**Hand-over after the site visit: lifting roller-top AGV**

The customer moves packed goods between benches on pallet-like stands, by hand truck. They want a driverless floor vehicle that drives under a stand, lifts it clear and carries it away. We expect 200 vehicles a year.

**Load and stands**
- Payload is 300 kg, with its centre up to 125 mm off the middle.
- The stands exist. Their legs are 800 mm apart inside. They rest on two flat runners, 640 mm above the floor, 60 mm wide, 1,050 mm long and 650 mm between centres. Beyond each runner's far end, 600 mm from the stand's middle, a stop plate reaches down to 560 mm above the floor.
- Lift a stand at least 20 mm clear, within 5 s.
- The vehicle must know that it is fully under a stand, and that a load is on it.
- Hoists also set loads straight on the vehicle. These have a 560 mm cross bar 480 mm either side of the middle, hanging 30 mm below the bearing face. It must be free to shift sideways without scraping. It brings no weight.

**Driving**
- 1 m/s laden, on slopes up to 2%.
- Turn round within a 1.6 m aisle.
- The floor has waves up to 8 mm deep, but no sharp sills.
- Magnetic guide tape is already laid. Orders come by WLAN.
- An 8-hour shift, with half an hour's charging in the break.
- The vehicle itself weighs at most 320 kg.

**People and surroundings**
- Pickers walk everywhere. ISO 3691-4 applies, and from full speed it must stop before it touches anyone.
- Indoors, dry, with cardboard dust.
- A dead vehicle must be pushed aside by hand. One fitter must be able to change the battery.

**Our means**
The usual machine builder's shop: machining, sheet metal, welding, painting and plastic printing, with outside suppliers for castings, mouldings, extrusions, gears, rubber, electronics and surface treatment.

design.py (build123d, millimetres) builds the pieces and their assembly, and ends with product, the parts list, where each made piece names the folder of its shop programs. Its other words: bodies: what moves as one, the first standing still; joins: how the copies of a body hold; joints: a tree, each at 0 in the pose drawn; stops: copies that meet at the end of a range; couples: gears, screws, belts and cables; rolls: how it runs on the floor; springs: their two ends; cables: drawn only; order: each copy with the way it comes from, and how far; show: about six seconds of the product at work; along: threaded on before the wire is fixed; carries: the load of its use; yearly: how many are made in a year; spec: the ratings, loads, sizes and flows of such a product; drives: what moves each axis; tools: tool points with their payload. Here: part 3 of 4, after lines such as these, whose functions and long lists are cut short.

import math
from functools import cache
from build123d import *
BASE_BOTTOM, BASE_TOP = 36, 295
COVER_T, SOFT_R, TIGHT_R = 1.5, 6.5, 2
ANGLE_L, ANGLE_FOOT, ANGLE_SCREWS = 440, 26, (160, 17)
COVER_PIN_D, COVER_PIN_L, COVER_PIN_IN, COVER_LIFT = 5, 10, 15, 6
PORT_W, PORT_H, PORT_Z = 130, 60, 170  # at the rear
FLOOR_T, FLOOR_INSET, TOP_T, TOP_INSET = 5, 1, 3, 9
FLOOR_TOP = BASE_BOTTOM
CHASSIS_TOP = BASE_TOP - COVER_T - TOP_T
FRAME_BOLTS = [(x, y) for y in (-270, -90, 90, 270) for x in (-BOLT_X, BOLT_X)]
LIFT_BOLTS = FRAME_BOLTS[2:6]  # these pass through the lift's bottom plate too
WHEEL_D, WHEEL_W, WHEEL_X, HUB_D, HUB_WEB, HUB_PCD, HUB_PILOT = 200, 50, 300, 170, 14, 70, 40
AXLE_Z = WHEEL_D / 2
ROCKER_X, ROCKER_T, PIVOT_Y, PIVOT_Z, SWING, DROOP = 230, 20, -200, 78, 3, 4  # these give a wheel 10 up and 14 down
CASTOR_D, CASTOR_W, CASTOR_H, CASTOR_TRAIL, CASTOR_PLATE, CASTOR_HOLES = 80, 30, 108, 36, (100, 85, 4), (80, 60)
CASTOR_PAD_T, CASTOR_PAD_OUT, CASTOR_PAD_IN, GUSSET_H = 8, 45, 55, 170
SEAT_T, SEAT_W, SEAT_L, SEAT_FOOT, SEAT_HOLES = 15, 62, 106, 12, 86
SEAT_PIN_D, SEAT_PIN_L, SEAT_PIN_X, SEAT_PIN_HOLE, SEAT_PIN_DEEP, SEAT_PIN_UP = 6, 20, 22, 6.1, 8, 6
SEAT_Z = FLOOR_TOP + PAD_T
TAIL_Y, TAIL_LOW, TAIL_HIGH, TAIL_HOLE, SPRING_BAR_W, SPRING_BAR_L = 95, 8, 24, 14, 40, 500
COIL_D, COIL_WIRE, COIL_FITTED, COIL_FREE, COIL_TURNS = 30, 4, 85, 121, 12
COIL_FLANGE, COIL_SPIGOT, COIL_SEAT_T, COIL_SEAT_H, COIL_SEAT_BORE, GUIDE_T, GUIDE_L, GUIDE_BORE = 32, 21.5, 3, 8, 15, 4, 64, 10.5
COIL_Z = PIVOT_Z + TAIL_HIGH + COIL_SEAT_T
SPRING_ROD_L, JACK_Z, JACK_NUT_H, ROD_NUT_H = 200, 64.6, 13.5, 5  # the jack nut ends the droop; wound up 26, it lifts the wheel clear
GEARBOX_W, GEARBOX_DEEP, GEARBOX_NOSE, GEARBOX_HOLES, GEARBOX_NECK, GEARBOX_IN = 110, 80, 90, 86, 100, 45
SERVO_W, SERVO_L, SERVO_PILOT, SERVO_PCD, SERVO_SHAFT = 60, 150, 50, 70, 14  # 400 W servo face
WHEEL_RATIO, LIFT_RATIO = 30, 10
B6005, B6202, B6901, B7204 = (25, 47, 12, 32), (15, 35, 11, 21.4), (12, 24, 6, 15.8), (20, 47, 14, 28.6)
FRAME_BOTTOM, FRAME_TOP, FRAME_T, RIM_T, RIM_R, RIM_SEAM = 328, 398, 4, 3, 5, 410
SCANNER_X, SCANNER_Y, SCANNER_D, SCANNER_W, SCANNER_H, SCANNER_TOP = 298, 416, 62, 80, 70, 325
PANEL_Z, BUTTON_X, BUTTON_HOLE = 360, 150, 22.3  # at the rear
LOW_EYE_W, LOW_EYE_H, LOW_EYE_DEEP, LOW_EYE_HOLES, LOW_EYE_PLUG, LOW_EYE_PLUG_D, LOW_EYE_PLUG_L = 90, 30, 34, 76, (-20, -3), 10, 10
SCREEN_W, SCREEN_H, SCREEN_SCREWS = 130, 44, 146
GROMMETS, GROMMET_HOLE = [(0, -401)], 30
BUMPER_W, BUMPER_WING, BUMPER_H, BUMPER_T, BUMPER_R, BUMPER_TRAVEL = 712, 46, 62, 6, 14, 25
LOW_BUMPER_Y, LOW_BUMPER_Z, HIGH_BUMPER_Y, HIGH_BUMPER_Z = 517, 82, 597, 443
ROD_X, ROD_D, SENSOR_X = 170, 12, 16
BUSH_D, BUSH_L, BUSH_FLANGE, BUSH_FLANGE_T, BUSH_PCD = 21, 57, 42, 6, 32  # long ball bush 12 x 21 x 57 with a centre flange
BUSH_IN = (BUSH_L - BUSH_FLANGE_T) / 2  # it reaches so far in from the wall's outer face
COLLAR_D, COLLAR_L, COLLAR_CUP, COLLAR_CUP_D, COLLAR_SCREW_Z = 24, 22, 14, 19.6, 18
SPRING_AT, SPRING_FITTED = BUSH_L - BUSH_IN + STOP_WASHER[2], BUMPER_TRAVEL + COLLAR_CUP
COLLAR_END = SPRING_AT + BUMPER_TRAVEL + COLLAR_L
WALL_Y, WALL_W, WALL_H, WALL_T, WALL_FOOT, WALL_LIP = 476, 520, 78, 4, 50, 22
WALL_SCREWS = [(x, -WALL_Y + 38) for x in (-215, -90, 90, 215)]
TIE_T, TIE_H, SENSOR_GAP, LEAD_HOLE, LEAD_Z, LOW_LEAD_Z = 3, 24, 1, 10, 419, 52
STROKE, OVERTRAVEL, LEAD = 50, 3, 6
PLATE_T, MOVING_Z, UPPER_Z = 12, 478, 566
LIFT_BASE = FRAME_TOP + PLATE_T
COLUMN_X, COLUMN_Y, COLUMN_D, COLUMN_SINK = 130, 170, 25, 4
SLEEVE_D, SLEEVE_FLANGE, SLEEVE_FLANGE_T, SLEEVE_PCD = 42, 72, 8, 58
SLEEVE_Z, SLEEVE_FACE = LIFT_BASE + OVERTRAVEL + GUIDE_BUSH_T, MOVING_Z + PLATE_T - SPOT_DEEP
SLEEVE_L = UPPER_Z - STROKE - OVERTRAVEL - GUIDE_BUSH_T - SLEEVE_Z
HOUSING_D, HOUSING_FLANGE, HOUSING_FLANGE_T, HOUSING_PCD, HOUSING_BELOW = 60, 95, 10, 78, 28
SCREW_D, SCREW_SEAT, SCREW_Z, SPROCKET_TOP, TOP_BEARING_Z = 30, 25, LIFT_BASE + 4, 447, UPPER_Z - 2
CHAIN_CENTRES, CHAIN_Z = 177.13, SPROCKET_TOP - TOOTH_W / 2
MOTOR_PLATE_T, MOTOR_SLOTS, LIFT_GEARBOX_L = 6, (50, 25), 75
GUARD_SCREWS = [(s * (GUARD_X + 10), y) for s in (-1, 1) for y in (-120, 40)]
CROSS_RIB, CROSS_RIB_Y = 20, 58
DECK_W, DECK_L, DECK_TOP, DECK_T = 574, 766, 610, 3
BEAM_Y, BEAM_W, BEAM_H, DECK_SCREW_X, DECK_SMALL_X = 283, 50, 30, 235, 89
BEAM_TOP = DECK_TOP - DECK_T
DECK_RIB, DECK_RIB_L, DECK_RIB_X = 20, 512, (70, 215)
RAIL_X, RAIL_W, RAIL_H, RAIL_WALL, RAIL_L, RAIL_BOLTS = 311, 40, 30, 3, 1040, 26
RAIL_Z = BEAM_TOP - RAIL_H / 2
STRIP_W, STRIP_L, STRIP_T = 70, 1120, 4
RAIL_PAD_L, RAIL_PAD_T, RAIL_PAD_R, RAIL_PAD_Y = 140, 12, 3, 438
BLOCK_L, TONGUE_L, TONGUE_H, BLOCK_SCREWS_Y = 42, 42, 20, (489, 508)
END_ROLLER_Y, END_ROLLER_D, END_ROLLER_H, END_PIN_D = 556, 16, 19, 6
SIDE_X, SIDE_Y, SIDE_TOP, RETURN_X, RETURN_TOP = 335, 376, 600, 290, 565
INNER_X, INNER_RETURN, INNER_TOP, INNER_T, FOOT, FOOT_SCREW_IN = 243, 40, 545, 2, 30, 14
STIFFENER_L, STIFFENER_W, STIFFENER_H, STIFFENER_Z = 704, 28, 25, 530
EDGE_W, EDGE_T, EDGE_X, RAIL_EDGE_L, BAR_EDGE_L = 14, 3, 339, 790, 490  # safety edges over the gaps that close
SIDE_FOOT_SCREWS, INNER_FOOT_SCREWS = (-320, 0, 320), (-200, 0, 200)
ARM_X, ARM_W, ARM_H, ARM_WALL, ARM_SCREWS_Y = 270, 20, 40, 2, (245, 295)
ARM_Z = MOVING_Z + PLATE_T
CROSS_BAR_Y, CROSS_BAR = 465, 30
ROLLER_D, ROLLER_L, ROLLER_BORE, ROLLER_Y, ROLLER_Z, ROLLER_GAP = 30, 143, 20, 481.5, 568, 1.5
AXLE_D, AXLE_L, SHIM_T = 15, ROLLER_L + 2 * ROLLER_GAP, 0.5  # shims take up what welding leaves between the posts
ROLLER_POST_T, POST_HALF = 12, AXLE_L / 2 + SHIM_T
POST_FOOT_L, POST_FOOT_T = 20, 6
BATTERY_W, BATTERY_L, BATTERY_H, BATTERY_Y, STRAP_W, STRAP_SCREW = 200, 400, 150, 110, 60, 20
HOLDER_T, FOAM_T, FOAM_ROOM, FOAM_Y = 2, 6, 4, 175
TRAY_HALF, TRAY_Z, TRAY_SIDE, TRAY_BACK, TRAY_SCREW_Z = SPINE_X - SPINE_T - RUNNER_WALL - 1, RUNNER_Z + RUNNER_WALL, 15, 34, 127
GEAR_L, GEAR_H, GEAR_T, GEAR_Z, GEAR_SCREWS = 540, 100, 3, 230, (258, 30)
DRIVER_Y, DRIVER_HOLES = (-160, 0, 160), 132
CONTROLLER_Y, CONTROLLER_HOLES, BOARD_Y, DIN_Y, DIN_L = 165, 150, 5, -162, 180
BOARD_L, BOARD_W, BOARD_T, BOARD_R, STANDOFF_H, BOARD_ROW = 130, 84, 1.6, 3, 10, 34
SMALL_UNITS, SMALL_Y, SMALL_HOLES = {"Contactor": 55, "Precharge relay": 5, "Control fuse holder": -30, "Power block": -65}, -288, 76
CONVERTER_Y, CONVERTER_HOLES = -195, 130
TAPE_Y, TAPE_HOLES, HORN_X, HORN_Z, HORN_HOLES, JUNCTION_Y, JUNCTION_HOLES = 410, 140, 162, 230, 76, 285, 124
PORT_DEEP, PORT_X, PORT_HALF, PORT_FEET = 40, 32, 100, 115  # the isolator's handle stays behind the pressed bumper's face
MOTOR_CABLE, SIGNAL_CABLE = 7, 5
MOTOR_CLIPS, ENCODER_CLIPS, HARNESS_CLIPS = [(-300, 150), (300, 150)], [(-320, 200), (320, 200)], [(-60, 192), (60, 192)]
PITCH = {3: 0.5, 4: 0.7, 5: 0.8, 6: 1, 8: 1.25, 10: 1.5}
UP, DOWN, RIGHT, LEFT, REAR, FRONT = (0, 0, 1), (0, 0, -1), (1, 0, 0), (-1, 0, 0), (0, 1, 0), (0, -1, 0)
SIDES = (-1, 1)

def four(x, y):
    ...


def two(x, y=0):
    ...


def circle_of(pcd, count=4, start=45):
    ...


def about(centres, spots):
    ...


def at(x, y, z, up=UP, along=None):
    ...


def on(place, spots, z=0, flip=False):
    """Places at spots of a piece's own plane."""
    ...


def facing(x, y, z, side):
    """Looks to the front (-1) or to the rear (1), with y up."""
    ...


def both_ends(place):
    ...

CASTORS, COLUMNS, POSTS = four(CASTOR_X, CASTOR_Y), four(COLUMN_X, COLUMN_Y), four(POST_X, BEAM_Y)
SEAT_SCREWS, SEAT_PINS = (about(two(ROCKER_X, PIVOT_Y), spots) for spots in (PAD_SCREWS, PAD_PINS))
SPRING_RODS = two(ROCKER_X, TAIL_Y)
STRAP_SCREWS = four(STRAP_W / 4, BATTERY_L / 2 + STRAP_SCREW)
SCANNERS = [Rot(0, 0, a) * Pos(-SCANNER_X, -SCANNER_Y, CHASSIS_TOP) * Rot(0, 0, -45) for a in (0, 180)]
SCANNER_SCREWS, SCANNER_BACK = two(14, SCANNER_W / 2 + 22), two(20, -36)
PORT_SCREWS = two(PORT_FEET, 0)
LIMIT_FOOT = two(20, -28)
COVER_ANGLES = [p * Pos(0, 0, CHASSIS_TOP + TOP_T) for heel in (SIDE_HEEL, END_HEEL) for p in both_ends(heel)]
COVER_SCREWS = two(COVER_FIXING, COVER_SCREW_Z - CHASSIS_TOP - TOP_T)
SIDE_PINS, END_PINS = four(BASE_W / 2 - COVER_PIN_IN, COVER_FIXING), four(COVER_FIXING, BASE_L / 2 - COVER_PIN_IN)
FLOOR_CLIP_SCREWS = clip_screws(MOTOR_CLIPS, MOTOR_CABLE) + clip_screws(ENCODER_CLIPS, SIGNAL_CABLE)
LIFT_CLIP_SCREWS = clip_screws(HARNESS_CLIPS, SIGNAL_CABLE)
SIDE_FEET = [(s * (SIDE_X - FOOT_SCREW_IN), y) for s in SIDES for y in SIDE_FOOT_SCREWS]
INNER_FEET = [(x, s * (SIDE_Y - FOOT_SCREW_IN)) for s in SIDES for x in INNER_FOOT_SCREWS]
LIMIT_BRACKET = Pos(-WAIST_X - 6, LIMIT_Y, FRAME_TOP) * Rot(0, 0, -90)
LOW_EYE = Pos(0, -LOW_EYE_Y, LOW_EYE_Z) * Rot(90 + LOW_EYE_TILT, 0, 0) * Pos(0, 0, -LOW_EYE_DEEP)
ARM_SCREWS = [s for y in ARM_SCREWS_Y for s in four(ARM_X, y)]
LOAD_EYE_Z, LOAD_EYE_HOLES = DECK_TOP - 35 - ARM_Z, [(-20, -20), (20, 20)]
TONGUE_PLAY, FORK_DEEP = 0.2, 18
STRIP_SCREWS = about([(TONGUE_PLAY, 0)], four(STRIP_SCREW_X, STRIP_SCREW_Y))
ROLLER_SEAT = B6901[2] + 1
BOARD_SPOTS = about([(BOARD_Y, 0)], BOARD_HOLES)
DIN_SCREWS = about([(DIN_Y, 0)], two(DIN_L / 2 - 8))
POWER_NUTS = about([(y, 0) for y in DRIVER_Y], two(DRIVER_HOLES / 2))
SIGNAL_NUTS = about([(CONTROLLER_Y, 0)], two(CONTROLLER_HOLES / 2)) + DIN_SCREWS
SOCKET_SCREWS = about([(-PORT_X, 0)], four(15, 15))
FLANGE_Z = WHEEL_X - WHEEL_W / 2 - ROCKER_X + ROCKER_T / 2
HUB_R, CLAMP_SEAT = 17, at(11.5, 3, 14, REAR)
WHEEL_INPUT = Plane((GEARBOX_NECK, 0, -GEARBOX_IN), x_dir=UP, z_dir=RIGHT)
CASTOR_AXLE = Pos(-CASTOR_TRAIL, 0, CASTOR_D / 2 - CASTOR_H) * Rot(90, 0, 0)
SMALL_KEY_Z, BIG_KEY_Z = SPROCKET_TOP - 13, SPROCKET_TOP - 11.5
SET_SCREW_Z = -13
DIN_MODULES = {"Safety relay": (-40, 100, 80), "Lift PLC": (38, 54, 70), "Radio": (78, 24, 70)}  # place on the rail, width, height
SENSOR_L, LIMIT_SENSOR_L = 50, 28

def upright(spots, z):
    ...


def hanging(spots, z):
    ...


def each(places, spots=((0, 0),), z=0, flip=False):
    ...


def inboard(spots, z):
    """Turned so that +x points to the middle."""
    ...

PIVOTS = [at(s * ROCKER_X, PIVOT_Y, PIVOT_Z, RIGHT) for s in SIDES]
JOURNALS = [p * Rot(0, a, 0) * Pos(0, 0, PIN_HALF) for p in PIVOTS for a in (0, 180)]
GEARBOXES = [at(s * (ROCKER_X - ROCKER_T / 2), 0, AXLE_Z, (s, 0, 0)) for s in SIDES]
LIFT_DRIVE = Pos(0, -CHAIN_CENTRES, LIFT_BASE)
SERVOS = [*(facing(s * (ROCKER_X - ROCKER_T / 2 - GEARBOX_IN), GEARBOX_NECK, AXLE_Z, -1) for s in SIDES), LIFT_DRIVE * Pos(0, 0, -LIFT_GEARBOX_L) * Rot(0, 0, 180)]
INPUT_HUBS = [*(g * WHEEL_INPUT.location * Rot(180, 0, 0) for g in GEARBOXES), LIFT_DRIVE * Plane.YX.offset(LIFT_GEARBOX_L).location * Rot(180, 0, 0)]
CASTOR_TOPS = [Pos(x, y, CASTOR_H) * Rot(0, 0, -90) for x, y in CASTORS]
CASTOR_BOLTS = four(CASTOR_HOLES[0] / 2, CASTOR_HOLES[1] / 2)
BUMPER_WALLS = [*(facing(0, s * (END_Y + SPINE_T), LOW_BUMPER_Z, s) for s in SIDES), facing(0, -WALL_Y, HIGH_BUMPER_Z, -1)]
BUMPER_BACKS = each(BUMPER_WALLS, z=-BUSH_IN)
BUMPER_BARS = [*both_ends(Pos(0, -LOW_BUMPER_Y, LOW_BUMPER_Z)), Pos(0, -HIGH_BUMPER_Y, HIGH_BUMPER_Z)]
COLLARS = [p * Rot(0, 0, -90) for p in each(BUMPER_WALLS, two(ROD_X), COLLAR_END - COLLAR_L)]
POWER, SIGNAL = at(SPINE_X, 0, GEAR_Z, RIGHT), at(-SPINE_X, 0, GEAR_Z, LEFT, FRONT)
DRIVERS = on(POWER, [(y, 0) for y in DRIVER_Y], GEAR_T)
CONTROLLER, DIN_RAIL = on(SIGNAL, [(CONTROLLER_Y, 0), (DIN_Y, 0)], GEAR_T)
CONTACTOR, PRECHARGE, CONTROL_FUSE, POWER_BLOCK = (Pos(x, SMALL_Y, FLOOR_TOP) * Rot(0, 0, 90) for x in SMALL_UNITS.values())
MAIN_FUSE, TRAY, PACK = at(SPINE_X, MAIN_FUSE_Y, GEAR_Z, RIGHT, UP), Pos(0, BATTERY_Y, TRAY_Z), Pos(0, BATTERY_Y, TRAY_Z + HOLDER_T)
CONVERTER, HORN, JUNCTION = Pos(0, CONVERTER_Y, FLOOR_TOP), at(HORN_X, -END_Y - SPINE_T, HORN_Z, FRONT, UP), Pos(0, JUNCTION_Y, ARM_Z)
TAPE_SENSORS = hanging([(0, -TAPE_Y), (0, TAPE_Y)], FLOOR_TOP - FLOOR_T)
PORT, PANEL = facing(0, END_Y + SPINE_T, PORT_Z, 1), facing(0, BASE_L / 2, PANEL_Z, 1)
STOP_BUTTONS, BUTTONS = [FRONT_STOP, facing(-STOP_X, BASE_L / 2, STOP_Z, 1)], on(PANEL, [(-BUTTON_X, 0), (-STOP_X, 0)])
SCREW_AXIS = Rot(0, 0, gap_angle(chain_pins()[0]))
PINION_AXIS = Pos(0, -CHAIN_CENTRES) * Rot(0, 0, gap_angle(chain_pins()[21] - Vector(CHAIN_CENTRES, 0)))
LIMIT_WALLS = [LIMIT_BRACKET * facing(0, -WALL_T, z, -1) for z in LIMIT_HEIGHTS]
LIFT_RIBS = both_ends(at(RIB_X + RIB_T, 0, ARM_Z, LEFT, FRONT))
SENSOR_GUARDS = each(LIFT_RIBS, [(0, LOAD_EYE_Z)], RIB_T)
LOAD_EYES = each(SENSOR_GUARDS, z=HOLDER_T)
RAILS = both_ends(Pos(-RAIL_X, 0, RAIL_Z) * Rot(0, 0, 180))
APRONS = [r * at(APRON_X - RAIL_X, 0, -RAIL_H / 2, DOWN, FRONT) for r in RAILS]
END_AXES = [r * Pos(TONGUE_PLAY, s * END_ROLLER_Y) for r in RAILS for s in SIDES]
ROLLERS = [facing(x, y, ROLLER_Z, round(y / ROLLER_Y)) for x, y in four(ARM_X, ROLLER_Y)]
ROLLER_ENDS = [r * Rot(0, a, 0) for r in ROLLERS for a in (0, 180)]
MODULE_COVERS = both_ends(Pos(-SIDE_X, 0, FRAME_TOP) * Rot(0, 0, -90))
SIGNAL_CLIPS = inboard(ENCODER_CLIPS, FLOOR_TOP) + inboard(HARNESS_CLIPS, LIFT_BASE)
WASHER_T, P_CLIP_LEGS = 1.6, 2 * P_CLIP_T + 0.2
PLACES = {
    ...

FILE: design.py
    "Cover screw": each(COVER_ANGLES, two(*ANGLE_SCREWS), TOP_T) + [a * facing(x, -COVER_T, z, -1) for a in COVER_ANGLES for x, z in COVER_SCREWS],
    "Cover pin": upright(SIDE_PINS + END_PINS, FLOOR_TOP - FLOOR_T),
    "Side cover": both_ends(Pos(0, 0, BASE_BOTTOM)),
    "Front cover": [Pos(0, 0, BASE_BOTTOM)],
    "Rear cover": [Pos(0, 0, BASE_BOTTOM) * Rot(0, 0, 180)],
    # Running gear
    "Rocker": PIVOTS,
    "Spring seat": upright(SPRING_RODS, PIVOT_Z + TAIL_HIGH),
    "Spring rod": upright(SPRING_RODS, FLOOR_TOP - 2 + SPRING_ROD_L),
    "Rod nut": upright(SPRING_RODS, SEAT_Z),
    "Jack nut": hanging(SPRING_RODS, JACK_Z),
    "Wheel spring": upright(SPRING_RODS, COIL_Z),
    "Spring guide": upright(SPRING_RODS, COIL_Z + COIL_FITTED),
    "Spring nut": upright(SPRING_RODS, COIL_Z + COIL_FITTED + GUIDE_T),
    "Pivot pin": PIVOTS,
    "Pivot bearing inner ring": JOURNALS,
    "Pivot bearing outer ring": JOURNALS,
    "Bearing seat": [j * Rot(0, 180, 0) for j in JOURNALS],
    "Seat screw": upright(SEAT_SCREWS, SEAT_Z + SEAT_FOOT),
    "Seat pin": upright(SEAT_PINS, SEAT_Z + SEAT_PIN_UP - SEAT_PIN_L),
    "Wheel gearbox case": GEARBOXES,
    "Wheel gearbox output": GEARBOXES,
    "Wheel gearbox input": INPUT_HUBS[:2],
    "Clamp screw": [hub * CLAMP_SEAT for hub in INPUT_HUBS],
    "Gearbox screw": each(GEARBOXES, four(GEARBOX_HOLES / 2, GEARBOX_HOLES / 2), ROCKER_T),
    "Servo case": SERVOS,
    "Servo rotor": SERVOS,
    "Servo screw": each(SERVOS, circle_of(SERVO_PCD), -8, flip=True),
    "Wheel hub": each(GEARBOXES, z=FLANGE_Z),
    "Tyre": each(GEARBOXES, z=FLANGE_Z),
    "Wheel screw": each(GEARBOXES, circle_of(HUB_PCD, 6, 30), FLANGE_Z + HUB_WEB),
    "Castor plate": CASTOR_TOPS,
    "Castor fork": CASTOR_TOPS,
    "Castor wheel": CASTOR_TOPS,
    "Castor screw": each(CASTOR_TOPS, CASTOR_BOLTS, CASTOR_PAD_T),
    "Castor nut": each(CASTOR_TOPS, CASTOR_BOLTS, -CASTOR_PLATE[2], flip=True),
    # Bumpers: low front, low rear, high front
    "Bumper bar": BUMPER_BARS,
    "Bar screw": [b * p for b in BUMPER_BARS for p in on(Plane.XZ.location, two(ROD_X))],
    "Bumper wall": [Pos(0, -WALL_Y, FRAME_TOP)],
    "Wall screw": upright(WALL_SCREWS, FRAME_TOP + WALL_T),
    "Wall grommet": on(facing(0, -WALL_Y, LEAD_Z, -1), two(SENSOR_X)),
    "Plate grommet": each(BUMPER_WALLS[:2], two(SENSOR_X, LOW_LEAD_Z - LOW_BUMPER_Z)),
    "Ball bush": each(BUMPER_WALLS, two(ROD_X)),
    "Bush screw": each(BUMPER_WALLS, about(two(ROD_X), circle_of(BUSH_PCD)), BUSH_FLANGE_T),
    "Short rod": each(BUMPER_BACKS[:2], two(ROD_X)),
    "Long rod": each(BUMPER_BACKS[2:], two(ROD_X)),
    "Bumper tie": each(BUMPER_BACKS, z=-TIE_T),
    "Tie screw": each(BUMPER_BACKS, two(ROD_X), -TIE_T, flip=True),
    "Stop washer": each(BUMPER_WALLS, two(ROD_X), BUSH_L - BUSH_IN),
    "Bumper spring": each(BUMPER_WALLS, two(ROD_X), SPRING_AT),
    "Spring collar": COLLARS,
    "Rod spacer": each(BUMPER_WALLS[2:], two(ROD_X), COLLAR_END),
    "Collar set screw": [c * at(ROD_D / 2 + 5, 0, COLLAR_SCREW_Z, RIGHT) for c in COLLARS],
    "Proximity sensor": each(BUMPER_BACKS, two(SENSOR_X), SENSOR_GAP),
    "Limit sensor": each(LIMIT_WALLS, z=-2 * WALL_T),
    "Sensor nut": each(BUMPER_WALLS, two(SENSOR_X)) + LIMIT_WALLS + on(PANEL, [(BUTTON_X, 0)], -RIM_T, flip=True),
    # Electrics in the base
    "Battery tray": [TRAY],
    "Tray nut": on(TRAY, STRAP_SCREWS, flip=True),
    "Tray screw": on(PORT, two(PORT_FEET, TRAY_SCREW_Z - PORT_Z), HOLDER_T),
    "Battery": [PACK],
    "Battery strap": [PACK],
    "Foam pad": on(PACK, [(0, s * FOAM_Y) for s in SIDES], BATTERY_H + FOAM_ROOM, flip=True),
    "Strap screw": on(PACK, STRAP_SCREWS, HOLDER_T),
    "Contactor": [CONTACTOR],
    "Precharge relay": [PRECHARGE],
    "Power block": [POWER_BLOCK],
    "Main fuse holder": [MAIN_FUSE],
    "Control fuse holder": [CONTROL_FUSE],
    "Converter": [CONVERTER],
    "Horn": [HORN],
    "Junction box": [JUNCTION],
    "Unit screw": each([CONTACTOR, PRECHARGE, CONTROL_FUSE, POWER_BLOCK, MAIN_FUSE], two(SMALL_HOLES / 2), 3) + on(CONVERTER, two(CONVERTER_HOLES / 2), 3) + on(HORN, two(HORN_HOLES / 2), 3) + on(JUNCTION, two(JUNCTION_HOLES / 2), 3),
    "Motor clip band": inboard(MOTOR_CLIPS, FLOOR_TOP),
    "Motor clip liner": inboard(MOTOR_CLIPS, FLOOR_TOP),
    "Signal clip band": SIGNAL_CLIPS,
    "Signal clip liner": SIGNAL_CLIPS,
    "Clip screw": upright(FLOOR_CLIP_SCREWS, FLOOR_TOP + P_CLIP_LEGS) + upright(LIFT_CLIP_SCREWS, LIFT_BASE + P_CLIP_LEGS),
    "Tape sensor": TAPE_SENSORS,
    "Tape sensor screw": each(TAPE_SENSORS, two(TAPE_HOLES / 2), 12),
    "Power plate": [POWER],
    "Signal plate": [SIGNAL],
    "Unit nut": on(POWER, POWER_NUTS, flip=True) + on(SIGNAL, SIGNAL_NUTS, flip=True),
    "Plate screw": each([POWER, SIGNAL], four(*GEAR_SCREWS), GEAR_T),
    "Servo driver": DRIVERS,
    "Controller": [CONTROLLER],
    "Driver screw": each(DRIVERS, two(DRIVER_HOLES / 2), 3) + on(CONTROLLER, two(CONTROLLER_HOLES / 2), 3),
    "Mounting rail": [DIN_RAIL],
    "Mounting rail screw": on(SIGNAL, DIN_SCREWS, GEAR_T + 1),
    **{name: [DIN_RAIL * Pos(x, 0)] for name, (x, width, high) in DIN_MODULES.items()},
    "Stand-off": on(SIGNAL, BOARD_SPOTS),
    "Interface board": on(SIGNAL, [(BOARD_Y, 0)], STANDOFF_H),

    "Board screw": on(SIGNAL, BOARD_SPOTS, STANDOFF_H + BOARD_T),
    "Socket panel": [PORT],
    "Panel screw": on(PORT, PORT_SCREWS, HOLDER_T),
    "Charge socket": on(PORT, [(-PORT_X, 0)], PORT_DEEP),
    "Socket nut": on(PORT, SOCKET_SCREWS, PORT_DEEP - HOLDER_T, flip=True),
    "Socket screw": on(PORT, SOCKET_SCREWS, PORT_DEEP + 3),
    "Isolator": on(PORT, [(PORT_X, 0)], PORT_DEEP - HOLDER_T),
    "Isolator screw": on(PORT, about([(PORT_X, 0)], [(-18, -18), (18, 18)]), PORT_DEEP),
    "Scanner": SCANNERS,
    "Scanner bracket": [s * Pos(0, SCANNER_W / 2) for s in SCANNERS],
    "Scanner nut": each(SCANNERS, SCANNER_SCREWS, -TOP_T, flip=True),
    "Scanner screw": [s * facing(x, SCANNER_W / 2 + TOP_T, z, 1) for s in SCANNERS for x, z in SCANNER_BACK] + each(SCANNERS, SCANNER_SCREWS, TOP_T),
    # Middle frame
    "Frame plate": [Pos(0, 0, FRAME_TOP - FRAME_T)],
    "Front rim": [Pos(0, 0, FRAME_BOTTOM)],
    "Rear rim": [Pos(0, 0, FRAME_BOTTOM) * Rot(0, 0, 180)],
    "Frame post": upright(FRAME_BOLTS, CHASSIS_TOP + TOP_T),
    "Frame bolt": upright([spot for spot in FRAME_BOLTS if spot not in LIFT_BOLTS], FRAME_TOP),
    "Grommet": upright(GROMMETS, FRAME_TOP),
    "Low sensor bracket": [LOW_EYE],
    "Low sensor": [LOW_EYE],
    "Low sensor screw": on(LOW_EYE, two(LOW_EYE_HOLES / 2), LOW_EYE_DEEP),
    "Stop button body": STOP_BUTTONS,
    "Stop button head": STOP_BUTTONS,
    "Stop button nut": each(STOP_BUTTONS, z=-RIM_T, flip=True),
    "Stop button contacts": STOP_BUTTONS,
    "Reset button": BUTTONS[:1],
    "Reset button nut": each(BUTTONS[:1], z=-RIM_T, flip=True),
    "Reset button contacts": BUTTONS[:1],
    "Release button": BUTTONS[1:],
    "Release button nut": each(BUTTONS[1:], z=-RIM_T, flip=True),
    "Release button contacts": BUTTONS[1:],
    "Touch screen": [PANEL],
    "Screen screw": on(PANEL, two(SCREEN_SCREWS / 2), 3),
    "Aerial": on(PANEL, [(BUTTON_X, 0)]),
    # Lift
    "Bottom plate": [Pos(0, 0, FRAME_TOP)],
    "Lift bolt": upright(LIFT_BOLTS, LIFT_BASE),
    "Bearing housing": [Pos(0, 0, LIFT_BASE)],
    "Housing screw": hanging(circle_of(HOUSING_PCD), FRAME_TOP),
    "Thrust bearing inner ring": [Pos(0, 0, SCREW_Z - k * B7204[2]) for k in (2, 1)],
    "Thrust bearing outer ring": [Pos(0, 0, SCREW_Z - k * B7204[2]) for k in (2, 1)],
    "Circlip": [Pos(0, 0, SCREW_Z)],
    "Lead screw": [SCREW_AXIS * Pos(0, 0, SCREW_Z)],
    "Lead nut": [Pos(0, 0, MOVING_Z)],
    "Shaft nut": [Pos(0, 0, SCREW_Z - 2 * B7204[2] - 8)],
    "Big key": [SCREW_AXIS * at(SCREW_SEAT / 2 - 4, 0, BIG_KEY_Z, RIGHT, UP)],
    "Big sprocket": [SCREW_AXIS * Pos(0, 0, CHAIN_Z)],
    "Big set screw": [SCREW_AXIS * at(0, -SCREW_SEAT / 2 - 12, CHAIN_Z + SET_SCREW_Z, FRONT)],
    "Motor plate": [LIFT_DRIVE],
    "Motor plate screw": on(LIFT_DRIVE, four(*MOTOR_SLOTS), MOTOR_PLATE_T),
    "Lift gearbox case": [LIFT_DRIVE],
    "Lift gearbox output": [PINION_AXIS * Pos(0, 0, LIFT_BASE)],
    "Lift gearbox input": INPUT_HUBS[2:],
    "Lift gearbox screw": on(LIFT_DRIVE, circle_of(SERVO_PCD), MOTOR_PLATE_T),
    "Small key": [PINION_AXIS * at(SERVO_SHAFT / 2 - 3, 0, SMALL_KEY_Z, RIGHT, UP)],
    "Small sprocket": [PINION_AXIS * Pos(0, 0, CHAIN_Z)],
    "Small set screw": [PINION_AXIS * at(0, -SERVO_SHAFT / 2 - 10, CHAIN_Z + SET_SCREW_Z, FRONT)],
    "Chain": [Pos(0, 0, CHAIN_Z) * Rot(0, 0, -90)],
    "Right guard": [Pos(0, 0, LIFT_BASE)],
    "Left guard": [Pos(0, 0, LIFT_BASE)],
    "Guard screw": upright(GUARD_SCREWS, LIFT_BASE + COVER_T),
    "Column": upright(COLUMNS, LIFT_BASE - COLUMN_SINK),
    "Column screw": hanging(COLUMNS, FRAME_TOP) + upright(COLUMNS, UPPER_Z + PLATE_T),
    "Upper plate": hanging([(0, 0)], UPPER_Z + PLATE_T),
    "Top bearing inner ring": [Pos(0, 0, TOP_BEARING_Z)],
    "Top bearing outer ring": [Pos(0, 0, TOP_BEARING_Z)],
    "Moving plate": [Pos(0, 0, MOVING_Z)],
    "Lift rib": LIFT_RIBS,
    "Cross rib": both_ends(Pos(0, -CROSS_RIB_Y, ARM_Z + CROSS_RIB / 2)),
    "Nut screw": upright(circle_of(SLEEVE_PCD, start=0), ARM_Z),
    "Guide sleeve": upright(COLUMNS, SLEEVE_Z),
    "Guide bush": hanging(COLUMNS, SLEEVE_Z) + upright(COLUMNS, SLEEVE_Z + SLEEVE_L),
    "Sleeve screw": upright(about(COLUMNS, circle_of(SLEEVE_PCD)), SLEEVE_FACE + SLEEVE_FLANGE_T),
    "Deck post": upright(POSTS, ARM_Z),
    "Post screw": hanging(POSTS, MOVING_Z),
    "Limit bracket": [LIMIT_BRACKET],
    "Limit bracket screw": on(LIMIT_BRACKET, LIMIT_FOOT, WALL_T),
    "Sensor guard": SENSOR_GUARDS,
    "Load sensor": LOAD_EYES,
    "Load sensor screw": each(LOAD_EYES, LOAD_EYE_HOLES, 18),
    # Load module
    "Module cover": MODULE_COVERS,
    "Cover stiffener": each(MODULE_COVERS, [(0, COVER_T)], STIFFENER_Z - FRAME_TOP),
    "Inner wall": both_ends(Pos(0, -SIDE_Y, FRAME_TOP)),
    "Foot screw": upright(SIDE_FEET, FRAME_TOP + COVER_T) + upright(INNER_FEET, FRAME_TOP + INNER_T),
    "Roller arm": upright(two(ARM_X), ARM_Z + ARM_H / 2),
    "Cross bar": both_ends(Pos(0, -CROSS_BAR_Y, ARM_Z + CROSS_BAR / 2)),
    "Outer post": each(ROLLERS, z=POST_HALF),
    "Inner post": each(ROLLERS, z=-POST_HALF - ROLLER_POST_T),
    "Post foot": [Pos(x, y + s * (POST_HALF - POST_FOOT_L / 2), ARM_Z + ARM_H) for x, y in four(ARM_X, ROLLER_Y) for s in SIDES],
    "Bar edge": [Pos(0, -CROSS_BAR_Y, ARM_Z) * Rot(0, 0, 90)],
    "Arm screw": upright(ARM_SCREWS, ARM_Z + ARM_H),
    "Roller": ROLLERS,
    "Roller axle": ROLLERS,
    "Roller bearing inner ring": each(ROLLER_ENDS, z=ROLLER_L / 2 - ROLLER_SEAT),
    "Roller bearing outer ring": each(ROLLER_ENDS, z=ROLLER_L / 2 - ROLLER_SEAT),
    "Axle shim": each(ROLLER_ENDS, z=AXLE_L / 2),
    "Axle washer": each(ROLLER_ENDS, z=POST_HALF + ROLLER_POST_T),
    "Axle screw": each(ROLLER_ENDS, z=POST_HALF + ROLLER_POST_T + WASHER_T),
    "Deck beam": both_ends(Pos(0, -BEAM_Y, RAIL_Z)),
    "Beam screw": upright(POSTS, BEAM_TOP),
    "Rail tube": RAILS,
    "Rail strip": each(RAILS, z=RAIL_H / 2),
    "Strip screw": each(RAILS, STRIP_SCREWS, RAIL_H / 2 + STRIP_T),
    "Rail edge": each(RAILS, [(EDGE_X - RAIL_X, 0)], RAIL_H / 2),
    "Rail apron": APRONS,
    "Apron screw": each(APRONS, [(x, FOOT_SCREW_IN) for x in SIDE_FOOT_SCREWS], COVER_T),
    "Rail pad": each(RAILS, [((STRIP_W - RAIL_W) / 2, y) for y in (-RAIL_PAD_Y, 0, RAIL_PAD_Y)], RAIL_H / 2 + STRIP_T),
    "Rail bolt": each([r * Plane.YZ.location for r in RAILS], about(two(BEAM_Y), two(RAIL_BOLTS / 2)), RAIL_WALL - RAIL_W / 2),
    "End block": [r * at(TONGUE_PLAY, s * RAIL_L / 2, 0, (0, s, 0)) for r in RAILS for s in SIDES],
    "End pin": each(END_AXES, z=-RAIL_H / 2),
    "End roller": each(END_AXES, z=-END_ROLLER_H / 2),
    "Block screw": [r * at(RAIL_W / 2 + 3 * ((k, s) == (1, -1)), s * y, 0, RIGHT) for k, r in enumerate(RAILS) for s in SIDES for y in BLOCK_SCREWS_Y],
    "Docking probe": [RAILS[1] * at(RAIL_W / 2, 0, 0, RIGHT, FRONT)],
    "Deck": [Pos(0, 0, DECK_TOP)],
    "Deck rib": upright([spot for x in DECK_RIB_X for spot in two(x)], BEAM_TOP - DECK_RIB / 2),
    "Deck screw": upright(four(DECK_SCREW_X, BEAM_Y), DECK_TOP),
    "Small deck screw": upright(four(DECK_SMALL_X, BEAM_Y), DECK_TOP),
}


def placed(name, piece):
    return [place * piece for place in PLACES[name]]


# ---------------------------------------------------------------- pieces
YELLOW, BLACK, ZINC, BRIGHT = "#e2bd32 paint", "#1b1b1d paint", "zinc steel", "bright steel"
S235, DC01 = "mild steel S235", "steel DC01"
MADE = [
    (S235, BLACK, ["Floor plate", "Cross tube", "Spine", "Spine cap", "End plate", "Spring bar", "Castor pad", "Castor gusset", "Tray runner", "Rocker", "Spring seat", "Frame plate", "Front rim", "Rear rim", "Frame post",
                   "Low sensor bracket", "Bumper wall", "Bottom plate", "Moving plate", "Lift rib", "Cross rib", "Upper plate", "Roller arm", "Cross bar", "Outer post", "Inner post", "Post foot", "Rail tube", "Rail strip"]),
    ("structural steel S355", BLACK, ["Bumper bar"]),
    ("aluminium 5052-H32", YELLOW, ["Top plate", "Cover angle"]),
    (S235, YELLOW, ["Deck rib"]),
    (S235, ZINC, ["Seat pad", "Bearing seat", "Bumper tie", "Motor plate", "Limit bracket", "Scanner bracket", "Spring guide"]),
    (S235, "blackened steel", ["Deck post", "Rod spacer"]),
    ("aluminium 6061-T6", BLACK, ["Deck beam", "End block"]),
    (DC01, YELLOW, ["Side cover", "Front cover", "Rear cover", "Module cover", "Cover stiffener", "Inner wall", "Deck"]),
    (DC01, BLACK, ["Socket panel", "Rail apron", "Sensor guard"]),
    (DC01, ZINC, ["Battery tray", "Battery strap", "Right guard", "Left guard"]),
    ("steel C45", "blackened steel", ["Pivot pin", "Guide sleeve", "Bearing housing", "Roller axle"]),
    ("hardened shaft steel", "ground steel", ["Column", "Short rod", "Long rod"]),
    ("stainless steel 303", "stainless steel", ["Spring collar", "End roller"]),
    ("stainless steel 304", "stainless steel", ["Roller", "Bumper spring"]),
    ("spring steel", ZINC, ["Wheel spring"]),
    ("aluminium 5052-H32", "aluminium", ["Power plate", "Signal plate"]),
    ("rubber NBR", "#2a2a2c rubber", ["Rail pad"]),
    ("FR4", "green", ["Interface board"]),
]
SCREWS = {
    "ISO10642 M4x12": ["Small deck screw"],
    "ISO10642 M5x16": ["Strip screw"],
    "ISO10642 M8x25": ["Deck screw"],
    "ISO10642 M10x45": ["Beam screw"],
    "ISO4762 M3x6": ["Board screw"],
    "ISO4762 M4x8": ["Driver screw", "Strap screw"],
    "ISO4762 M4x10": ["Bush screw"],
    "ISO4762 M4x12": ["Clamp screw"],
    "ISO4762 M4x25": ["Load sensor screw"],
    "ISO4762 M4x40": ["Low sensor screw"],
    "ISO4762 M5x8": ["Panel screw", "Tray screw"],
    "ISO4762 M5x10": ["Wall screw", "Unit screw", "Plate screw", "Limit bracket screw"],
    "ISO4762 M5x16": ["Servo screw", "Lift gearbox screw"],
    "ISO4762 M6x16": ["Tie screw", "Motor plate screw"],
    "ISO4762 M6x20": ["Housing screw", "Sleeve screw"],
    "ISO4762 M6x25": ["Nut screw"],
    "ISO4762 M6x50": ["Arm screw"],
    "ISO4762 M8x16": ["Pad screw"],
    "ISO4762 M8x20": ["Rail bolt"],
    "ISO4762 M8x25": ["Seat screw", "Wheel screw", "Castor screw"],
    "ISO4762 M8x35": ["Gearbox screw"],
    "ISO4762 M10x25": ["Column screw"],
    "ISO4762 M10x30": ["Post screw"],
    "ISO4762 M10x120": ["Frame bolt"],
    "ISO4762 M10x130": ["Lift bolt"],
    "ISO7380 M3x8": ["Socket screw", "Screen screw"],
    "ISO7380 M4x6": ["Mounting rail screw"],
    "ISO7380 M4x10": ["Isolator screw", "Scanner screw"],
    "ISO7380 M5x8": ["Clip screw", "Foot screw", "Apron screw"],
    "ISO7380 M5x10": ["Cover screw", "Guard screw"],
    "ISO7380 M5x20": ["Tape sensor screw"],
    "ISO7380 M6x12": ["Top plate screw"],
    "ISO7380 M6x16": ["Bar screw", "Block screw"],
    "ISO7380 M6x25": ["Axle screw"],
}
BLACK_SCREWS = ["Deck screw", "Small deck screw", "Beam screw", "Arm screw", "Rail bolt", "Wall screw", "Screen screw", "Low sensor screw"]


def bought(name, material, finish, grams, *threads, **more):
    return {"bought": name, "material": material, "finish": finish, "grams": grams, **({"threads": [t for group in threads for t in group]} if threads else {}), **more}


def threads(size, places, depth, male=False, pitch=None):
    """Threads that run in from each place, against its z."""
    return [{"male": male, "d": size, "pitch": pitch or PITCH[size], "from": list(p.position), "to": list((p * Pos(0, 0, -depth)).position)} for p in places]


SERVO = "servo motor 48 V 400 W, 1.27 N m, 3000 rpm, flange 60, with spring brake and sin/cos safety encoder"
WHEEL_GEARBOX = "right-angle planetary gearbox 30:1, flange output, sealed, 110 N m"
LIFT_GEARBOX = "planetary gearbox 10:1, flange 60, 14 mm keyed shaft, 36 N m"
WHEEL = "polyurethane drive wheel 200 x 50 on a steel hub, 6 holes on 70, 500 kg"
CASTOR = "heavy-duty swivel castor, top plate 100 x 85, 80 x 30 polyurethane on iron, 230 kg"
LEAD_SCREW = "lead screw Tr30 x 6 with flanged bronze nut, ends machined"
THRUST = "angular contact ball bearing 7204 B 2RS, 20 x 47 x 14, matched"
STOP = "emergency stop switch for a 22 mm hole, latching mushroom 40, 2 NC, 24 V"
RESET = "reset push switch for a 22 mm hole, 1 NO, 24 V"
RELEASE = "brake release push switch for a 22 mm hole, 2 NO, 24 V"
MOTOR_CLIP, SIGNAL_CLIP = (f"P-clip {d} mm, band 12 wide, rubber-lined steel, M5" for d in (MOTOR_CABLE, SIGNAL_CABLE))
BUTTON_THREAD, BUTTON_NUT_THREAD = threads(22, [Pos(0, 0, -0.5)], 12.5, True, 1.5), threads(22, [Pos(0, 0, 6)], 6, pitch=1.5)
CLAMP_THREAD = threads(4, [CLAMP_SEAT * Pos(0, 0, -3.75)], 10)
BOUGHT = {
    "Spring rod": {"bought": f"ROD M10x{SPRING_ROD_L}"},
    "Rod nut": bought("thin hex nut ISO 4035 M10, 16 across flats", "steel", ZINC, 5.6, threads(10, [Pos(0, 0, ROD_NUT_H)], ROD_NUT_H)),
    "Jack nut": bought("self-locking flange nut DIN 6926 M10, flange 21.8", "steel", ZINC, 12, threads(10, [Pos(0, 0, JACK_NUT_H)], JACK_NUT_H)),
    "Spring nut": {"bought": "ISO7040 M10"},
    "Stop washer": {"bought": "ISO7089 M12"},
    "Seat pin": {"bought": f"ISO2338 {SEAT_PIN_D}x{SEAT_PIN_L}"},
    "Cover pin": {"bought": f"ISO2338 {COVER_PIN_D}x{COVER_PIN_L}"},
    "Pivot bearing inner ring": {"bought": "BEARING 6005"},
    "Pivot bearing outer ring": {"bought": "BEARING 6005"},
    "Top bearing inner ring": {"bought": "BEARING 6202"},
    "Top bearing outer ring": {"bought": "BEARING 6202"},
    "Roller bearing inner ring": {"bought": "BEARING 6901"},
    "Roller bearing outer ring": {"bought": "BEARING 6901"},
    "Thrust bearing inner ring": bought(THRUST, "bearing steel", "ground steel", 36),
    "Thrust bearing outer ring": bought(THRUST, "bearing steel", "ground steel", 74),
    "Servo case": bought(SERVO, "aluminium", "black paint", 1500),
    "Servo rotor": bought(SERVO, "steel", BRIGHT, 400),
    "Wheel gearbox case": bought(WHEEL_GEARBOX, "aluminium", "aluminium", 3600, threads(8, upright(four(GEARBOX_HOLES / 2, GEARBOX_HOLES / 2), 0), 16), threads(5, on(WHEEL_INPUT.location, circle_of(SERVO_PCD)), 12)),
    "Wheel gearbox output": bought(WHEEL_GEARBOX, "steel", BRIGHT, 1700, threads(8, upright(circle_of(HUB_PCD, 6, 30), FLANGE_Z), 12)),
    "Wheel gearbox input": bought(WHEEL_GEARBOX, "steel", BRIGHT, 190, CLAMP_THREAD),
    "Lift gearbox case": bought(LIFT_GEARBOX, "aluminium", "aluminium", 750, threads(5, upright(circle_of(SERVO_PCD), 0) + hanging(circle_of(SERVO_PCD), -LIFT_GEARBOX_L), 12)),
    "Lift gearbox output": bought(LIFT_GEARBOX, "steel", BRIGHT, 180),
    "Lift gearbox input": bought(LIFT_GEARBOX, "steel", BRIGHT, 160, CLAMP_THREAD),
    "Wheel hub": bought(WHEEL, "steel", "grey steel", 3600),
    "Tyre": bought(WHEEL, "polyurethane", "#b5482a rubber", 520),
    "Castor plate": bought(CASTOR, ZINC, ZINC, 340),
    "Castor fork": bought(CASTOR, ZINC, ZINC, 380),
    "Castor wheel": bought(CASTOR, "cast iron", "#b5482a rubber", 560),
    "Castor nut": {"bought": "ISO7040 M8"},
    "Ball bush": bought("linear ball bush 12 x 21 x 57, long, centre flange, 657 N", "bearing steel", "ground steel", 125),
    "Collar set screw": {"bought": "ISO4026 M4x5"},
    "Big set screw": {"bought": "ISO4026 M6x12"},
    "Small set screw": {"bought": "ISO4026 M5x10"},
    "Stand-off": {"bought": "STANDOFF M3x10"},
    "Cover nut": {"bought": "CLINCH M5"},
    **{name: {"bought": "CLINCH M4"} for name in ("Unit nut", "Scanner nut", "Tray nut")},
    "Socket nut": {"bought": "CLINCH M3"},
    "End pin": {"bought": "ISO2338 6x30"},
    "Axle shim": bought("shim ring 6 x 12 x 0.5, steel, DIN 988", "steel", "steel", 0.33),
    "Axle washer": bought("large or penny washer ISO7093 M6, 18 x 1.6, zinc steel", "steel", ZINC, 2.8),
    "Sensor nut": bought("hex lock nut M12x1, 15 across flats, 2.5 high", "brass", "nickel", 1.9, threads(12, [Pos(0, 0, 2.5)], 2.5, pitch=1)),
    "Circlip": bought("bore circlip DIN 472 47 x 1.75, groove 49.5 x 1.85", "spring steel", "blackened spring steel", 6.5),
    "Shaft nut": bought("slotted shaft lock nut M20x1, self-locking", "steel", "blackened steel", 26, threads(20, [Pos(0, 0, 8)], 8, pitch=1)),
    "Lead screw": bought(LEAD_SCREW, "steel C45", BRIGHT, 800, threads(20, [Pos(0, 0, 1 - 2 * B7204[2])], 12, True, 1)),
    "Lead nut": bought(LEAD_SCREW, "bronze", "bronze", 500, threads(6, upright(circle_of(SLEEVE_PCD, start=0), 0), 12)),
    "Big key": bought("parallel key DIN6885 A 8 x 7 x 20, steel C45", "steel C45", BRIGHT, 8),
    "Small key": bought("parallel key DIN6885 A 5 x 5 x 20, steel C45", "steel C45", BRIGHT, 3.7),
    "Big sprocket": bought("sprocket 06B-1, 30 teeth, bore 25, keyway 8", "steel C45", "steel", 420, threads(6, [at(0, -25, SET_SCREW_Z, FRONT)], 12.5)),
    "Small sprocket": bought("sprocket 06B-1, 15 teeth, bore 14, keyway 5", "steel C45", "steel", 170, threads(5, [at(0, -17, SET_SCREW_Z, FRONT)], 10)),
    "Chain": bought("roller chain 06B-1, simplex, 60 pitches", "steel", "grey steel", 234),
    "Guide bush": bought("flanged composite bush 25 x 28 x 21.5, flange 35", "mild steel strip with sintered bronze and PTFE lining", "tin-plated steel", 24),
    "Grommet": bought("rubber grommet for a 30 mm hole, 30 x 22, 4 mm panel", "rubber", "black rubber", 8),
    "Wall grommet": bought("rubber grommet for a 10 mm hole, 10 x 5, 4 mm panel", "rubber", "black rubber", 1),
    "Plate grommet": bought("rubber grommet for a 10 mm hole, 10 x 5, 5 mm panel", "rubber", "black rubber", 1),
    "Motor clip band": bought(MOTOR_CLIP, ZINC, ZINC, 4.7),
    "Motor clip liner": bought(MOTOR_CLIP, "rubber", "black rubber", 0.8),
    "Signal clip band": bought(SIGNAL_CLIP, ZINC, ZINC, 4.2),
    "Signal clip liner": bought(SIGNAL_CLIP, "rubber", "black rubber", 0.6),
    "Foam pad": bought("self-adhesive EPDM foam pad 50 x 40 x 6", "foam", "black rubber", 2),
    "Battery": bought("LiFePO4 battery pack 48 V 30 Ah, 60 A, with protection board and thermistor", "steel", "#27406e paint", 15000),
    "Main fuse holder": bought("fuse holder with bolt-down fuse 58 V 40 A", "pa6", "black plastic", 70),
    "Control fuse holder": bought("fuse holder with blade fuse 58 V 5 A", "pa6", "black plastic", 60),
    "Contactor": bought("DC contactor 48 V 80 A, coil 24 V 4 W, with mirror contact", "pa6", "grey plastic", 380),
    "Precharge relay": bought("precharge relay with 22 ohm resistor, 48 V, coil 24 V 1 W", "pa6", "grey plastic", 90),
    "Power block": bought("two-pole power distribution terminal block 60 V 100 A", "pa6", "black plastic", 80),
    "Converter": bought("DC-DC converter 48 V to 24 V, 150 W, short-circuit proof", "aluminium", "aluminium", 480),
    "Isolator": bought("battery isolator switch 48 V 100 A, panel mount", "pa6", "#2b2b2b plastic", 160, threads(4, upright([(-18, -18), (18, 18)], 0), 10)),
    "Charge socket": bought("keyed charge socket 60 V 30 A, 3 poles, flanged", "zinc", "nickel", 70),
    "Servo driver": bought("servo driver 48 V, 12 A, 36 A peak, 24 V logic supply, CAN, brake output, with safety card PL d: two-channel safe torque off, safe stop 1, safely limited speed and safe direction",
                           "aluminium", "#30343a paint", 460),
    "Controller": bought("vehicle controller 24 V 15 W, CAN, RS485, Ethernet", "aluminium", "aluminium", 700),
    "Mounting rail": bought(f"mounting rail EN 60715 35 x 7.5, {DIN_L} long", "steel", ZINC, 62),
    "Safety relay": bought("programmable safety relay with three expansion modules, 24 V 8 W, PL e, 44 inputs, 28 timed outputs, with rail clip", "pa6", "yellow plastic", 600),
    "Lift PLC": bought("compact PLC 24 V 4 W, with rail clip", "pa6", "grey plastic", 200),
    "Radio": bought("WLAN client 24 V 5 W, with rail clip", "pa6", "blue plastic", 150),
    "Aerial": bought("WLAN puck aerial 2.4 and 5 GHz, stud M12x1", "abs", "black plastic", 30, threads(12, [Location()], 12, True, 1)),
    "Horn": bought("melody horn 24 V 3 W", "abs", "black plastic", 120),
    "Junction box": bought("sensor junction box 24 V, six M8 sockets, two trunk leads", "pa6", "black plastic", 110),
    "Scanner": bought("safety laser scanner 275 degrees, 24 V 4 W, PL d, two OSSD outputs, switched fields", "aluminium", "black plastic", 700, threads(4, [facing(x, SCANNER_W / 2, z, 1) for x, z in SCANNER_BACK], 10)),
    "Low sensor": bought("safety 3D time-of-flight obstacle sensor 70 x 50 degrees, 24 V 8 W, PL d, two OSSD outputs, switched fields", "aluminium", "black paint", 180),
    "Tape sensor": bought("magnetic tape guide sensor 24 V 1 W", "aluminium", "black paint", 110),
    "Proximity sensor": bought("inductive safety proximity sensor M12x1, flush, 24 V, 2 mm, PL d, two OSSD outputs", "brass", "#a01c24 paint", 25, threads(12, [Pos(0, 0, SENSOR_L - 2)], SENSOR_L - 2, True, 1)),
    "Limit sensor": bought("inductive proximity sensor M12x1, flush, extended range, 24 V, 4 mm", "brass", "nickel", 16, threads(12, [Pos(0, 0, LIMIT_SENSOR_L - 2)], LIMIT_SENSOR_L - 2, True, 1)),
    "Rail edge": bought(f"self-adhesive ribbon safety edge sensor 24 V, 14 x 3, {RAIL_EDGE_L} long, four-wire", "pvc", "black plastic", 50),
    "Bar edge": bought(f"self-adhesive ribbon safety edge sensor 24 V, 14 x 3, {BAR_EDGE_L} long, four-wire", "pvc", "black plastic", 30),
    "Load sensor": bought("photoelectric sensor 24 V, 50 x 50 x 18, background suppression", "abs", "black plastic", 55),
    "Docking probe": bought("whisker limit switch 24 V", "zinc", "grey steel", 90),
    "Touch screen": bought("bar touch screen 4.6 inch, 24 V 3 W", "glass", "black glass", 180),
    "Stop button body": bought(STOP, "pa6", "black plastic", 14, BUTTON_THREAD),
    "Stop button head": bought(STOP, "pa6", "red plastic", 14),
    "Stop button nut": bought(STOP, "pa6", "grey plastic", 4, BUTTON_NUT_THREAD),
    "Stop button contacts": bought(STOP, "pa6", "grey plastic", 28),
    "Reset button": bought(RESET, "pa66", "green plastic", 14, BUTTON_THREAD),
    "Reset button nut": bought(RESET, "pa66", "grey plastic", 3, BUTTON_NUT_THREAD),
    "Reset button contacts": bought(RESET, "pa66", "grey plastic", 30),
    "Release button": bought(RELEASE, "pa66", "black plastic", 14, BUTTON_THREAD),
    "Release button nut": bought(RELEASE, "pa66", "grey plastic", 3, BUTTON_NUT_THREAD),
    "Release button contacts": bought(RELEASE, "pa66", "grey plastic", 30),
}
PIECES = {
    **{name: {"folder": name.lower().replace(" ", "_"), "material": material, "finish": finish} for material, finish, names in MADE for name in names},
    **{name: {"bought": size, "finish": "blackened steel" if name in BLACK_SCREWS else ZINC} for size, names in SCREWS.items() for name in names},
    **BOUGHT,
}


# ---------------------------------------------------------------- bodies and joints
def every(*names):
    return [f"{name}-{k + 1}" for name in names for k in range(len(PLACES[name]))]


def share(k, parts, *names):
    """Of each piece's copies, the k-th of so many equal shares."""
    return [copy for name in names for n in [len(PLACES[name]) // parts] for copy in every(name)[k * n:(k + 1) * n]]


def place_of(copy):
    name, _, number = copy.rpartition("-")
    return PLACES[name][int(number) - 1]


def axis_of(place):
    return [round(v, 6) for v in Plane(place).z_dir]


def hinge(name, parent, place, **more):
    return {"name": name, "type": "hinge", "on": parent, "moves": name, "at": list(place.position), "axis": axis_of(place), **more}


HANDS, BUMPERS = ("right", "left"), ("front bumper", "rear bumper", "upper bumper")
RODS = every("Short rod", "Long rod")
BODIES = {
    "chassis": ["Floor plate-1"],
    **{f"{hand} rocker": share(k, 2, "Rocker", "Spring seat", "Pivot pin", "Pivot bearing inner ring", "Wheel gearbox case", "Gearbox screw") + share(k, 3, "Servo case", "Servo screw") for k, hand in enumerate(HANDS)},
    **{f"{hand} wheel": share(k, 2, "Wheel gearbox output", "Wheel hub", "Tyre", "Wheel screw") for k, hand in enumerate(HANDS)},
    **{f"{hand} rotor": share(k, 3, "Servo rotor", "Clamp screw") + share(k, 2, "Wheel gearbox input") for k, hand in enumerate(HANDS)},
    **{f"swivel {k + 1}": share(k, 4, "Castor fork") for k in range(4)},
    **{f"castor {k + 1}": share(k, 4, "Castor wheel") for k in range(4)},
    **{name: RODS[2 * k:2 * k + 2] + share(k, 3, "Bumper bar", "Bar screw", "Bumper tie", "Tie screw", "Spring collar", "Collar set screw") + every("Rod spacer") * (k == 2) for k, name in enumerate(BUMPERS)},
    "lift": every("Moving plate", "Lift rib", "Cross rib", "Lead nut", "Nut screw", "Guide sleeve", "Guide bush", "Sleeve screw", "Deck post", "Post screw", "Sensor guard", "Load sensor", "Load sensor screw", "Junction box",
                  "Roller arm", "Cross bar", "Bar edge", "Outer post", "Inner post", "Post foot", "Arm screw", "Roller axle", "Roller bearing inner ring", "Axle shim", "Axle washer", "Axle screw",
                  "Deck beam", "Beam screw", "Rail tube", "Rail strip", "Strip screw", "Rail edge", "Rail apron", "Apron screw", "Rail pad", "Rail bolt", "End block", "End pin", "Block screw", "Docking probe",
                  "Deck", "Deck rib", "Deck screw", "Small deck screw") + share(7, 8, "Unit screw"),
    "lead screw": every("Lead screw", "Shaft nut", "Big key", "Big sprocket", "Big set screw", "Thrust bearing inner ring", "Top bearing inner ring"),
    "lift pinion": every("Lift gearbox output", "Small key", "Small sprocket", "Small set screw"),
    "lift rotor": ["Servo rotor-3", "Clamp screw-3", "Lift gearbox input-1"],
    **{f"roller {k + 1}": share(k, 4, "Roller", "Roller bearing outer ring") for k in range(4)},
    **{f"end roller {k + 1}": share(k, 4, "End roller") for k in range(4)},
}
JOINTS = [
    # The floor holds each drive wheel up against its spring
    *[hinge(f"{hand} rocker", "chassis", p, range=[-DROOP, SWING], holds_by="load") for hand, p in zip(HANDS, PIVOTS)],
    *[hinge(f"{hand} wheel", f"{hand} rocker", at(s * WHEEL_X, 0, AXLE_Z, RIGHT)) for s, hand in zip(SIDES, HANDS)],
    *[hinge(f"{hand} rotor", f"{hand} rocker", p) for hand, p in zip(HANDS, SERVOS)],
    *[hinge(f"swivel {k + 1}", "chassis", p) for k, p in enumerate(CASTOR_TOPS)],
    *[hinge(f"castor {k + 1}", f"swivel {k + 1}", p * CASTOR_AXLE * Rot(180, 0, 0)) for k, p in enumerate(CASTOR_TOPS)],
    *[hinge(name, "chassis", p * Rot(180, 0, 0), type="slide", range=[0, BUMPER_TRAVEL]) for name, p in zip(BUMPERS, BUMPER_WALLS)],
    hinge("lift", "chassis", Pos(0, 0, MOVING_Z), type="slide", range=[-OVERTRAVEL, STROKE + OVERTRAVEL]),  # the PLC counts from the limit sensors, and halts short of both stops
    hinge("lead screw", "chassis", Pos(0, 0, SCREW_Z)),
    hinge("lift pinion", "chassis", LIFT_DRIVE),
    hinge("lift rotor", "chassis", SERVOS[2]),
    *[hinge(f"roller {k + 1}", "lift", p) for k, p in enumerate(ROLLERS)],
    *[hinge(f"end roller {k + 1}", "lift", p) for k, p in enumerate(END_AXES)],
]
STOPS = [
    *[{"joint": f"{hand} rocker", "at": -DROOP, "between": share(k, 2, "Rocker", "Jack nut")} for k, hand in enumerate(HANDS)],
    *[{"joint": f"{hand} rocker", "at": SWING, "between": share(k, 2, "Spring seat", "Spring guide")} for k, hand in enumerate(HANDS)],
    *[{"joint": name, "at": 0, "between": [f"Bumper tie-{k + 1}", f"Ball bush-{2 * k + 1}"]} for k, name in enumerate(BUMPERS)],
    *[{"joint": name, "at": BUMPER_TRAVEL, "between": [f"Spring collar-{2 * k + 1}", f"Stop washer-{2 * k + 1}"]} for k, name in enumerate(BUMPERS)],
    {"joint": "lift", "at": -OVERTRAVEL, "between": ["Guide bush-1", "Bottom plate-1"]},
    {"joint": "lift", "at": STROKE + OVERTRAVEL, "between": ["Guide bush-5", "Upper plate-1"]},
]
COUPLES = [
    *[{"follows": f"{hand} rotor", "drive": f"{hand} wheel", "ratio": s * WHEEL_RATIO, "between": share(k, 2, "Wheel gearbox input", "Wheel gearbox output"), "unit": True} for k, (s, hand) in enumerate(zip(SIDES, HANDS))],
    {"follows": "lead screw", "drive": "lift", "ratio": -360 / LEAD, "between": ["Lead screw-1", "Lead nut-1"], "unit": True},
    {"follows": "lift pinion", "drive": "lead screw", "between": ["Small sprocket-1", "Big sprocket-1"], "belt": "Chain-1"},
    {"follows": "lift rotor", "drive": "lift pinion", "ratio": LIFT_RATIO, "between": ["Lift gearbox input-1", "Lift gearbox output-1"], "unit": True},
]


def joined(how, first, second):
    """Joins the copies pair by pair; each of the shorter list takes as many of the longer one as fall to it."""
    n = max(len(first), len(second))
    return [[first[k * len(first) // n], second[k * len(second) // n], how] for k in range(n)]


# Every screw and set screw goes in with medium thread-locker, which is no piece here
JOINS = [  # welds are MIG fillets, stitched on long seams
    *joined("weld", every("Cross tube", "Spring bar", "Spine", "End plate"), every("Floor plate")),
    *[join for name in ("Spine cap", "Tray runner") for join in joined("weld", every(name), every("Spine"))],
    *[join for name in ("Castor pad", "Castor gusset") for join in joined("weld", every(name), every("Spine") * 2)],
    *[join for name in ("Spine", "Spine cap") for join in joined("weld", every(name) * 2, every("End plate"))],
    *joined("weld", every("Castor pad"), every("End plate")),
    *joined("weld", every("Castor gusset"), every("Castor pad")),
    *joined("weld", every("Spring seat"), every("Rocker")),
    *joined("weld", every("Lift rib", "Cross rib"), every("Moving plate")),
    *joined("weld", every("Cross rib") * 2, every("Lift rib")),
    *joined("weld", every("Deck rib"), every("Deck")),
    *joined("weld", every("Front rim", "Rear rim", "Frame post", "Low sensor bracket"), every("Frame plate")),
    *joined("weld", every("Front rim"), every("Rear rim")),  # butt welds, ground flush
    *joined("weld", every("Cover stiffener"), every("Module cover")),  # spot welds
    *joined("weld", every("Roller arm") * 2, every("Cross bar")),
    *joined("weld", every("Outer post", "Inner post"), every("Roller arm") * 4),
    *joined("weld", every("Post foot"), every("Roller arm") * 2),
    *joined("weld", every("Rail strip"), every("Rail tube")),
    *joined("glue", every("Rail pad"), every("Rail strip")),
    *joined("glue", every("Rail edge", "Bar edge"), [*every("Rail strip"), "Cross bar-1"]),
    *joined("glue", every("Foam pad"), every("Battery strap")),
    *joined("press", every("Pivot pin"), every("Rocker")),
    *joined("press", every("Seat pin"), every("Seat pad")),
    *joined("press", every("Cover pin"), every("Floor plate")),
    *joined("press", every("Pivot bearing inner ring"), every("Pivot pin")),
    *joined("press", every("Pivot bearing outer ring"), every("Bearing seat")),
    *joined("press", every("Roller bearing inner ring"), every("Roller axle")),
    *joined("press", every("Roller bearing outer ring"), every("Roller")),
    *joined("press", every("Thrust bearing inner ring", "Top bearing inner ring"), every("Lead screw")),  # the journals are k5, and drawn at the bores' size
    *joined("press", every("Guide bush"), every("Guide sleeve") * 2),  # sold 0.04 to 0.08 over their seat, and drawn at its size
    *joined("press", every("End pin"), every("End block")),
    *joined("press", every("Stand-off"), every("Signal plate")),
    *joined("press", every("Unit nut"), every("Power plate") * len(POWER_NUTS) + every("Signal plate") * len(SIGNAL_NUTS)),
    *joined("press", share(0, 2, "Cover nut"), every("Top plate")),
    *joined("press", share(1, 2, "Cover nut"), every("Cover angle")),
    *joined("press", every("Tray nut"), every("Battery tray")),
    *joined("press", every("Socket nut"), every("Socket panel")),

    *joined("press", every("Scanner nut"), every("Scanner bracket")),
    *joined("snap", every("Circlip"), every("Bearing housing")),
    *joined("clamp", every("Wheel gearbox input", "Lift gearbox input"), every("Servo rotor")),
    *joined("clamp", every(*DIN_MODULES), every("Mounting rail")),
]


# ---------------------------------------------------------------- order of assembly
def put(copies, way=UP, travel=60):
    return {"put": copies if isinstance(copies, list) else [copies], "from": list(way), "travel": travel}


def home(copies, travel=40, way=1):
    """Each copy comes in along its own axis; those that share a direction go in one step."""
    steps = {}
    for copy in copies:
        steps.setdefault(tuple(way * v + 0.0 for v in axis_of(place_of(copy))), []).append(copy)
    return [put(together, axis, travel) for axis, together in steps.items()]


def bench(name, steps, way=UP, travel=300, path=None):
    return [{"group": name, "steps": steps}, {"put": [f"@{name}"], "path": path} if path else put(f"@{name}", way, travel)]


def pivot_steps(k):
    """Each bearing is pressed into its loose seat by the outer ring. A sleeve through the seat's opening then presses the
    inner ring onto the pin, whose far end stands on the anvil: no force passes through the balls."""
    steps = home(share(k, 2, "Pivot pin"), 70)
    for n in (2 * k, 2 * k + 1):
        seated = [put(share(n, 4, "Bearing seat")), *home(share(n, 4, "Pivot bearing inner ring", "Pivot bearing outer ring"), 20, -1)]
        steps += bench(f"pivot bearing {n + 1}", seated, axis_of(JOURNALS[n]), 25)
    return steps


def castor_steps(k):
    """A castor comes up through the floor plate; a spanner holds each nut beside the fork while its screw goes in from above."""
    nuts = share(k, 4, "Castor nut")
    return [put(share(k, 4, "Castor plate", "Castor fork", "Castor wheel"), DOWN, 110),
            *[{"put": pair, "path": [[s * 15, 0, 0], [0, 0, -100]]} for s, pair in zip(SIDES, (nuts[:2], nuts[2:]))], *home(share(k, 4, "Castor screw"))]


def servo_steps(k):
    return home(share(k, 3, "Servo case", "Servo rotor"), 40, -1) + home(share(k, 3, "Servo screw"), 170) + home(share(k, 3, "Clamp screw"), 50)


def rocker_steps(k):
    return [put(share(k, 2, "Rocker")), put(share(k, 2, "Spring seat")), *pivot_steps(k),
            put(share(k, 2, "Wheel gearbox case", "Wheel gearbox output", "Wheel gearbox input"), (-SIDES[k], 0, 0), 90), *home(share(k, 2, "Gearbox screw")), *servo_steps(k),
            *home(share(k, 2, "Wheel hub", "Tyre")), *home(share(k, 2, "Wheel screw"), 70)]


def bumper_steps(k, tie_way):
    return [*home(share(k, 3, "Ball bush")), *home(share(k, 3, "Bush screw")), put(share(k, 3, "Bumper tie"), *tie_way), *home(RODS[2 * k:2 * k + 2], 150), *home(share(k, 3, "Tie screw"), 20),
            *home(share(k, 3, "Stop washer"), 100), *home(share(k, 3, "Bumper spring"), 100), *home(share(k, 3, "Spring collar"), 90), *home(share(k, 3, "Collar set screw"), 8),
            *home(share(k, 3, "Proximity sensor")), *home(every("Sensor nut")[2 * k:2 * k + 2])]


def roller_steps(k):
    steps = [put(share(k, 4, "Roller axle")), *home(share(k, 4, "Roller"), 160)]
    for n in (2 * k, 2 * k + 1):
        steps += home(share(n, 8, "Roller bearing inner ring", "Roller bearing outer ring"), 15)
    return bench(f"roller {k + 1}", steps, travel=60)


def rail_steps(k):
    steps = [put(share(k, 2, "Rail tube")), put(share(k, 2, "Rail strip")), put(share(k, 2, "Rail pad")), put(share(k, 2, "Rail edge"), DOWN), put(share(k, 2, "Rail apron"), DOWN), *home(share(k, 2, "Apron screw"), 80)]
    for n in (2 * k, 2 * k + 1):
        out = axis_of(PLACES["End block"][n])
        steps += bench(f"rail end {n + 1}", [put(share(n, 4, "End block")), put(share(n, 4, "End roller"), out, 30), put(share(n, 4, "End pin"))], out, 100)
    return bench(f"{HANDS[k]} rail", steps + home(every("Docking probe")[:k]) + home(share(k, 2, "Block screw", "Strip screw")), (SIDES[k], 0, 0), 80)
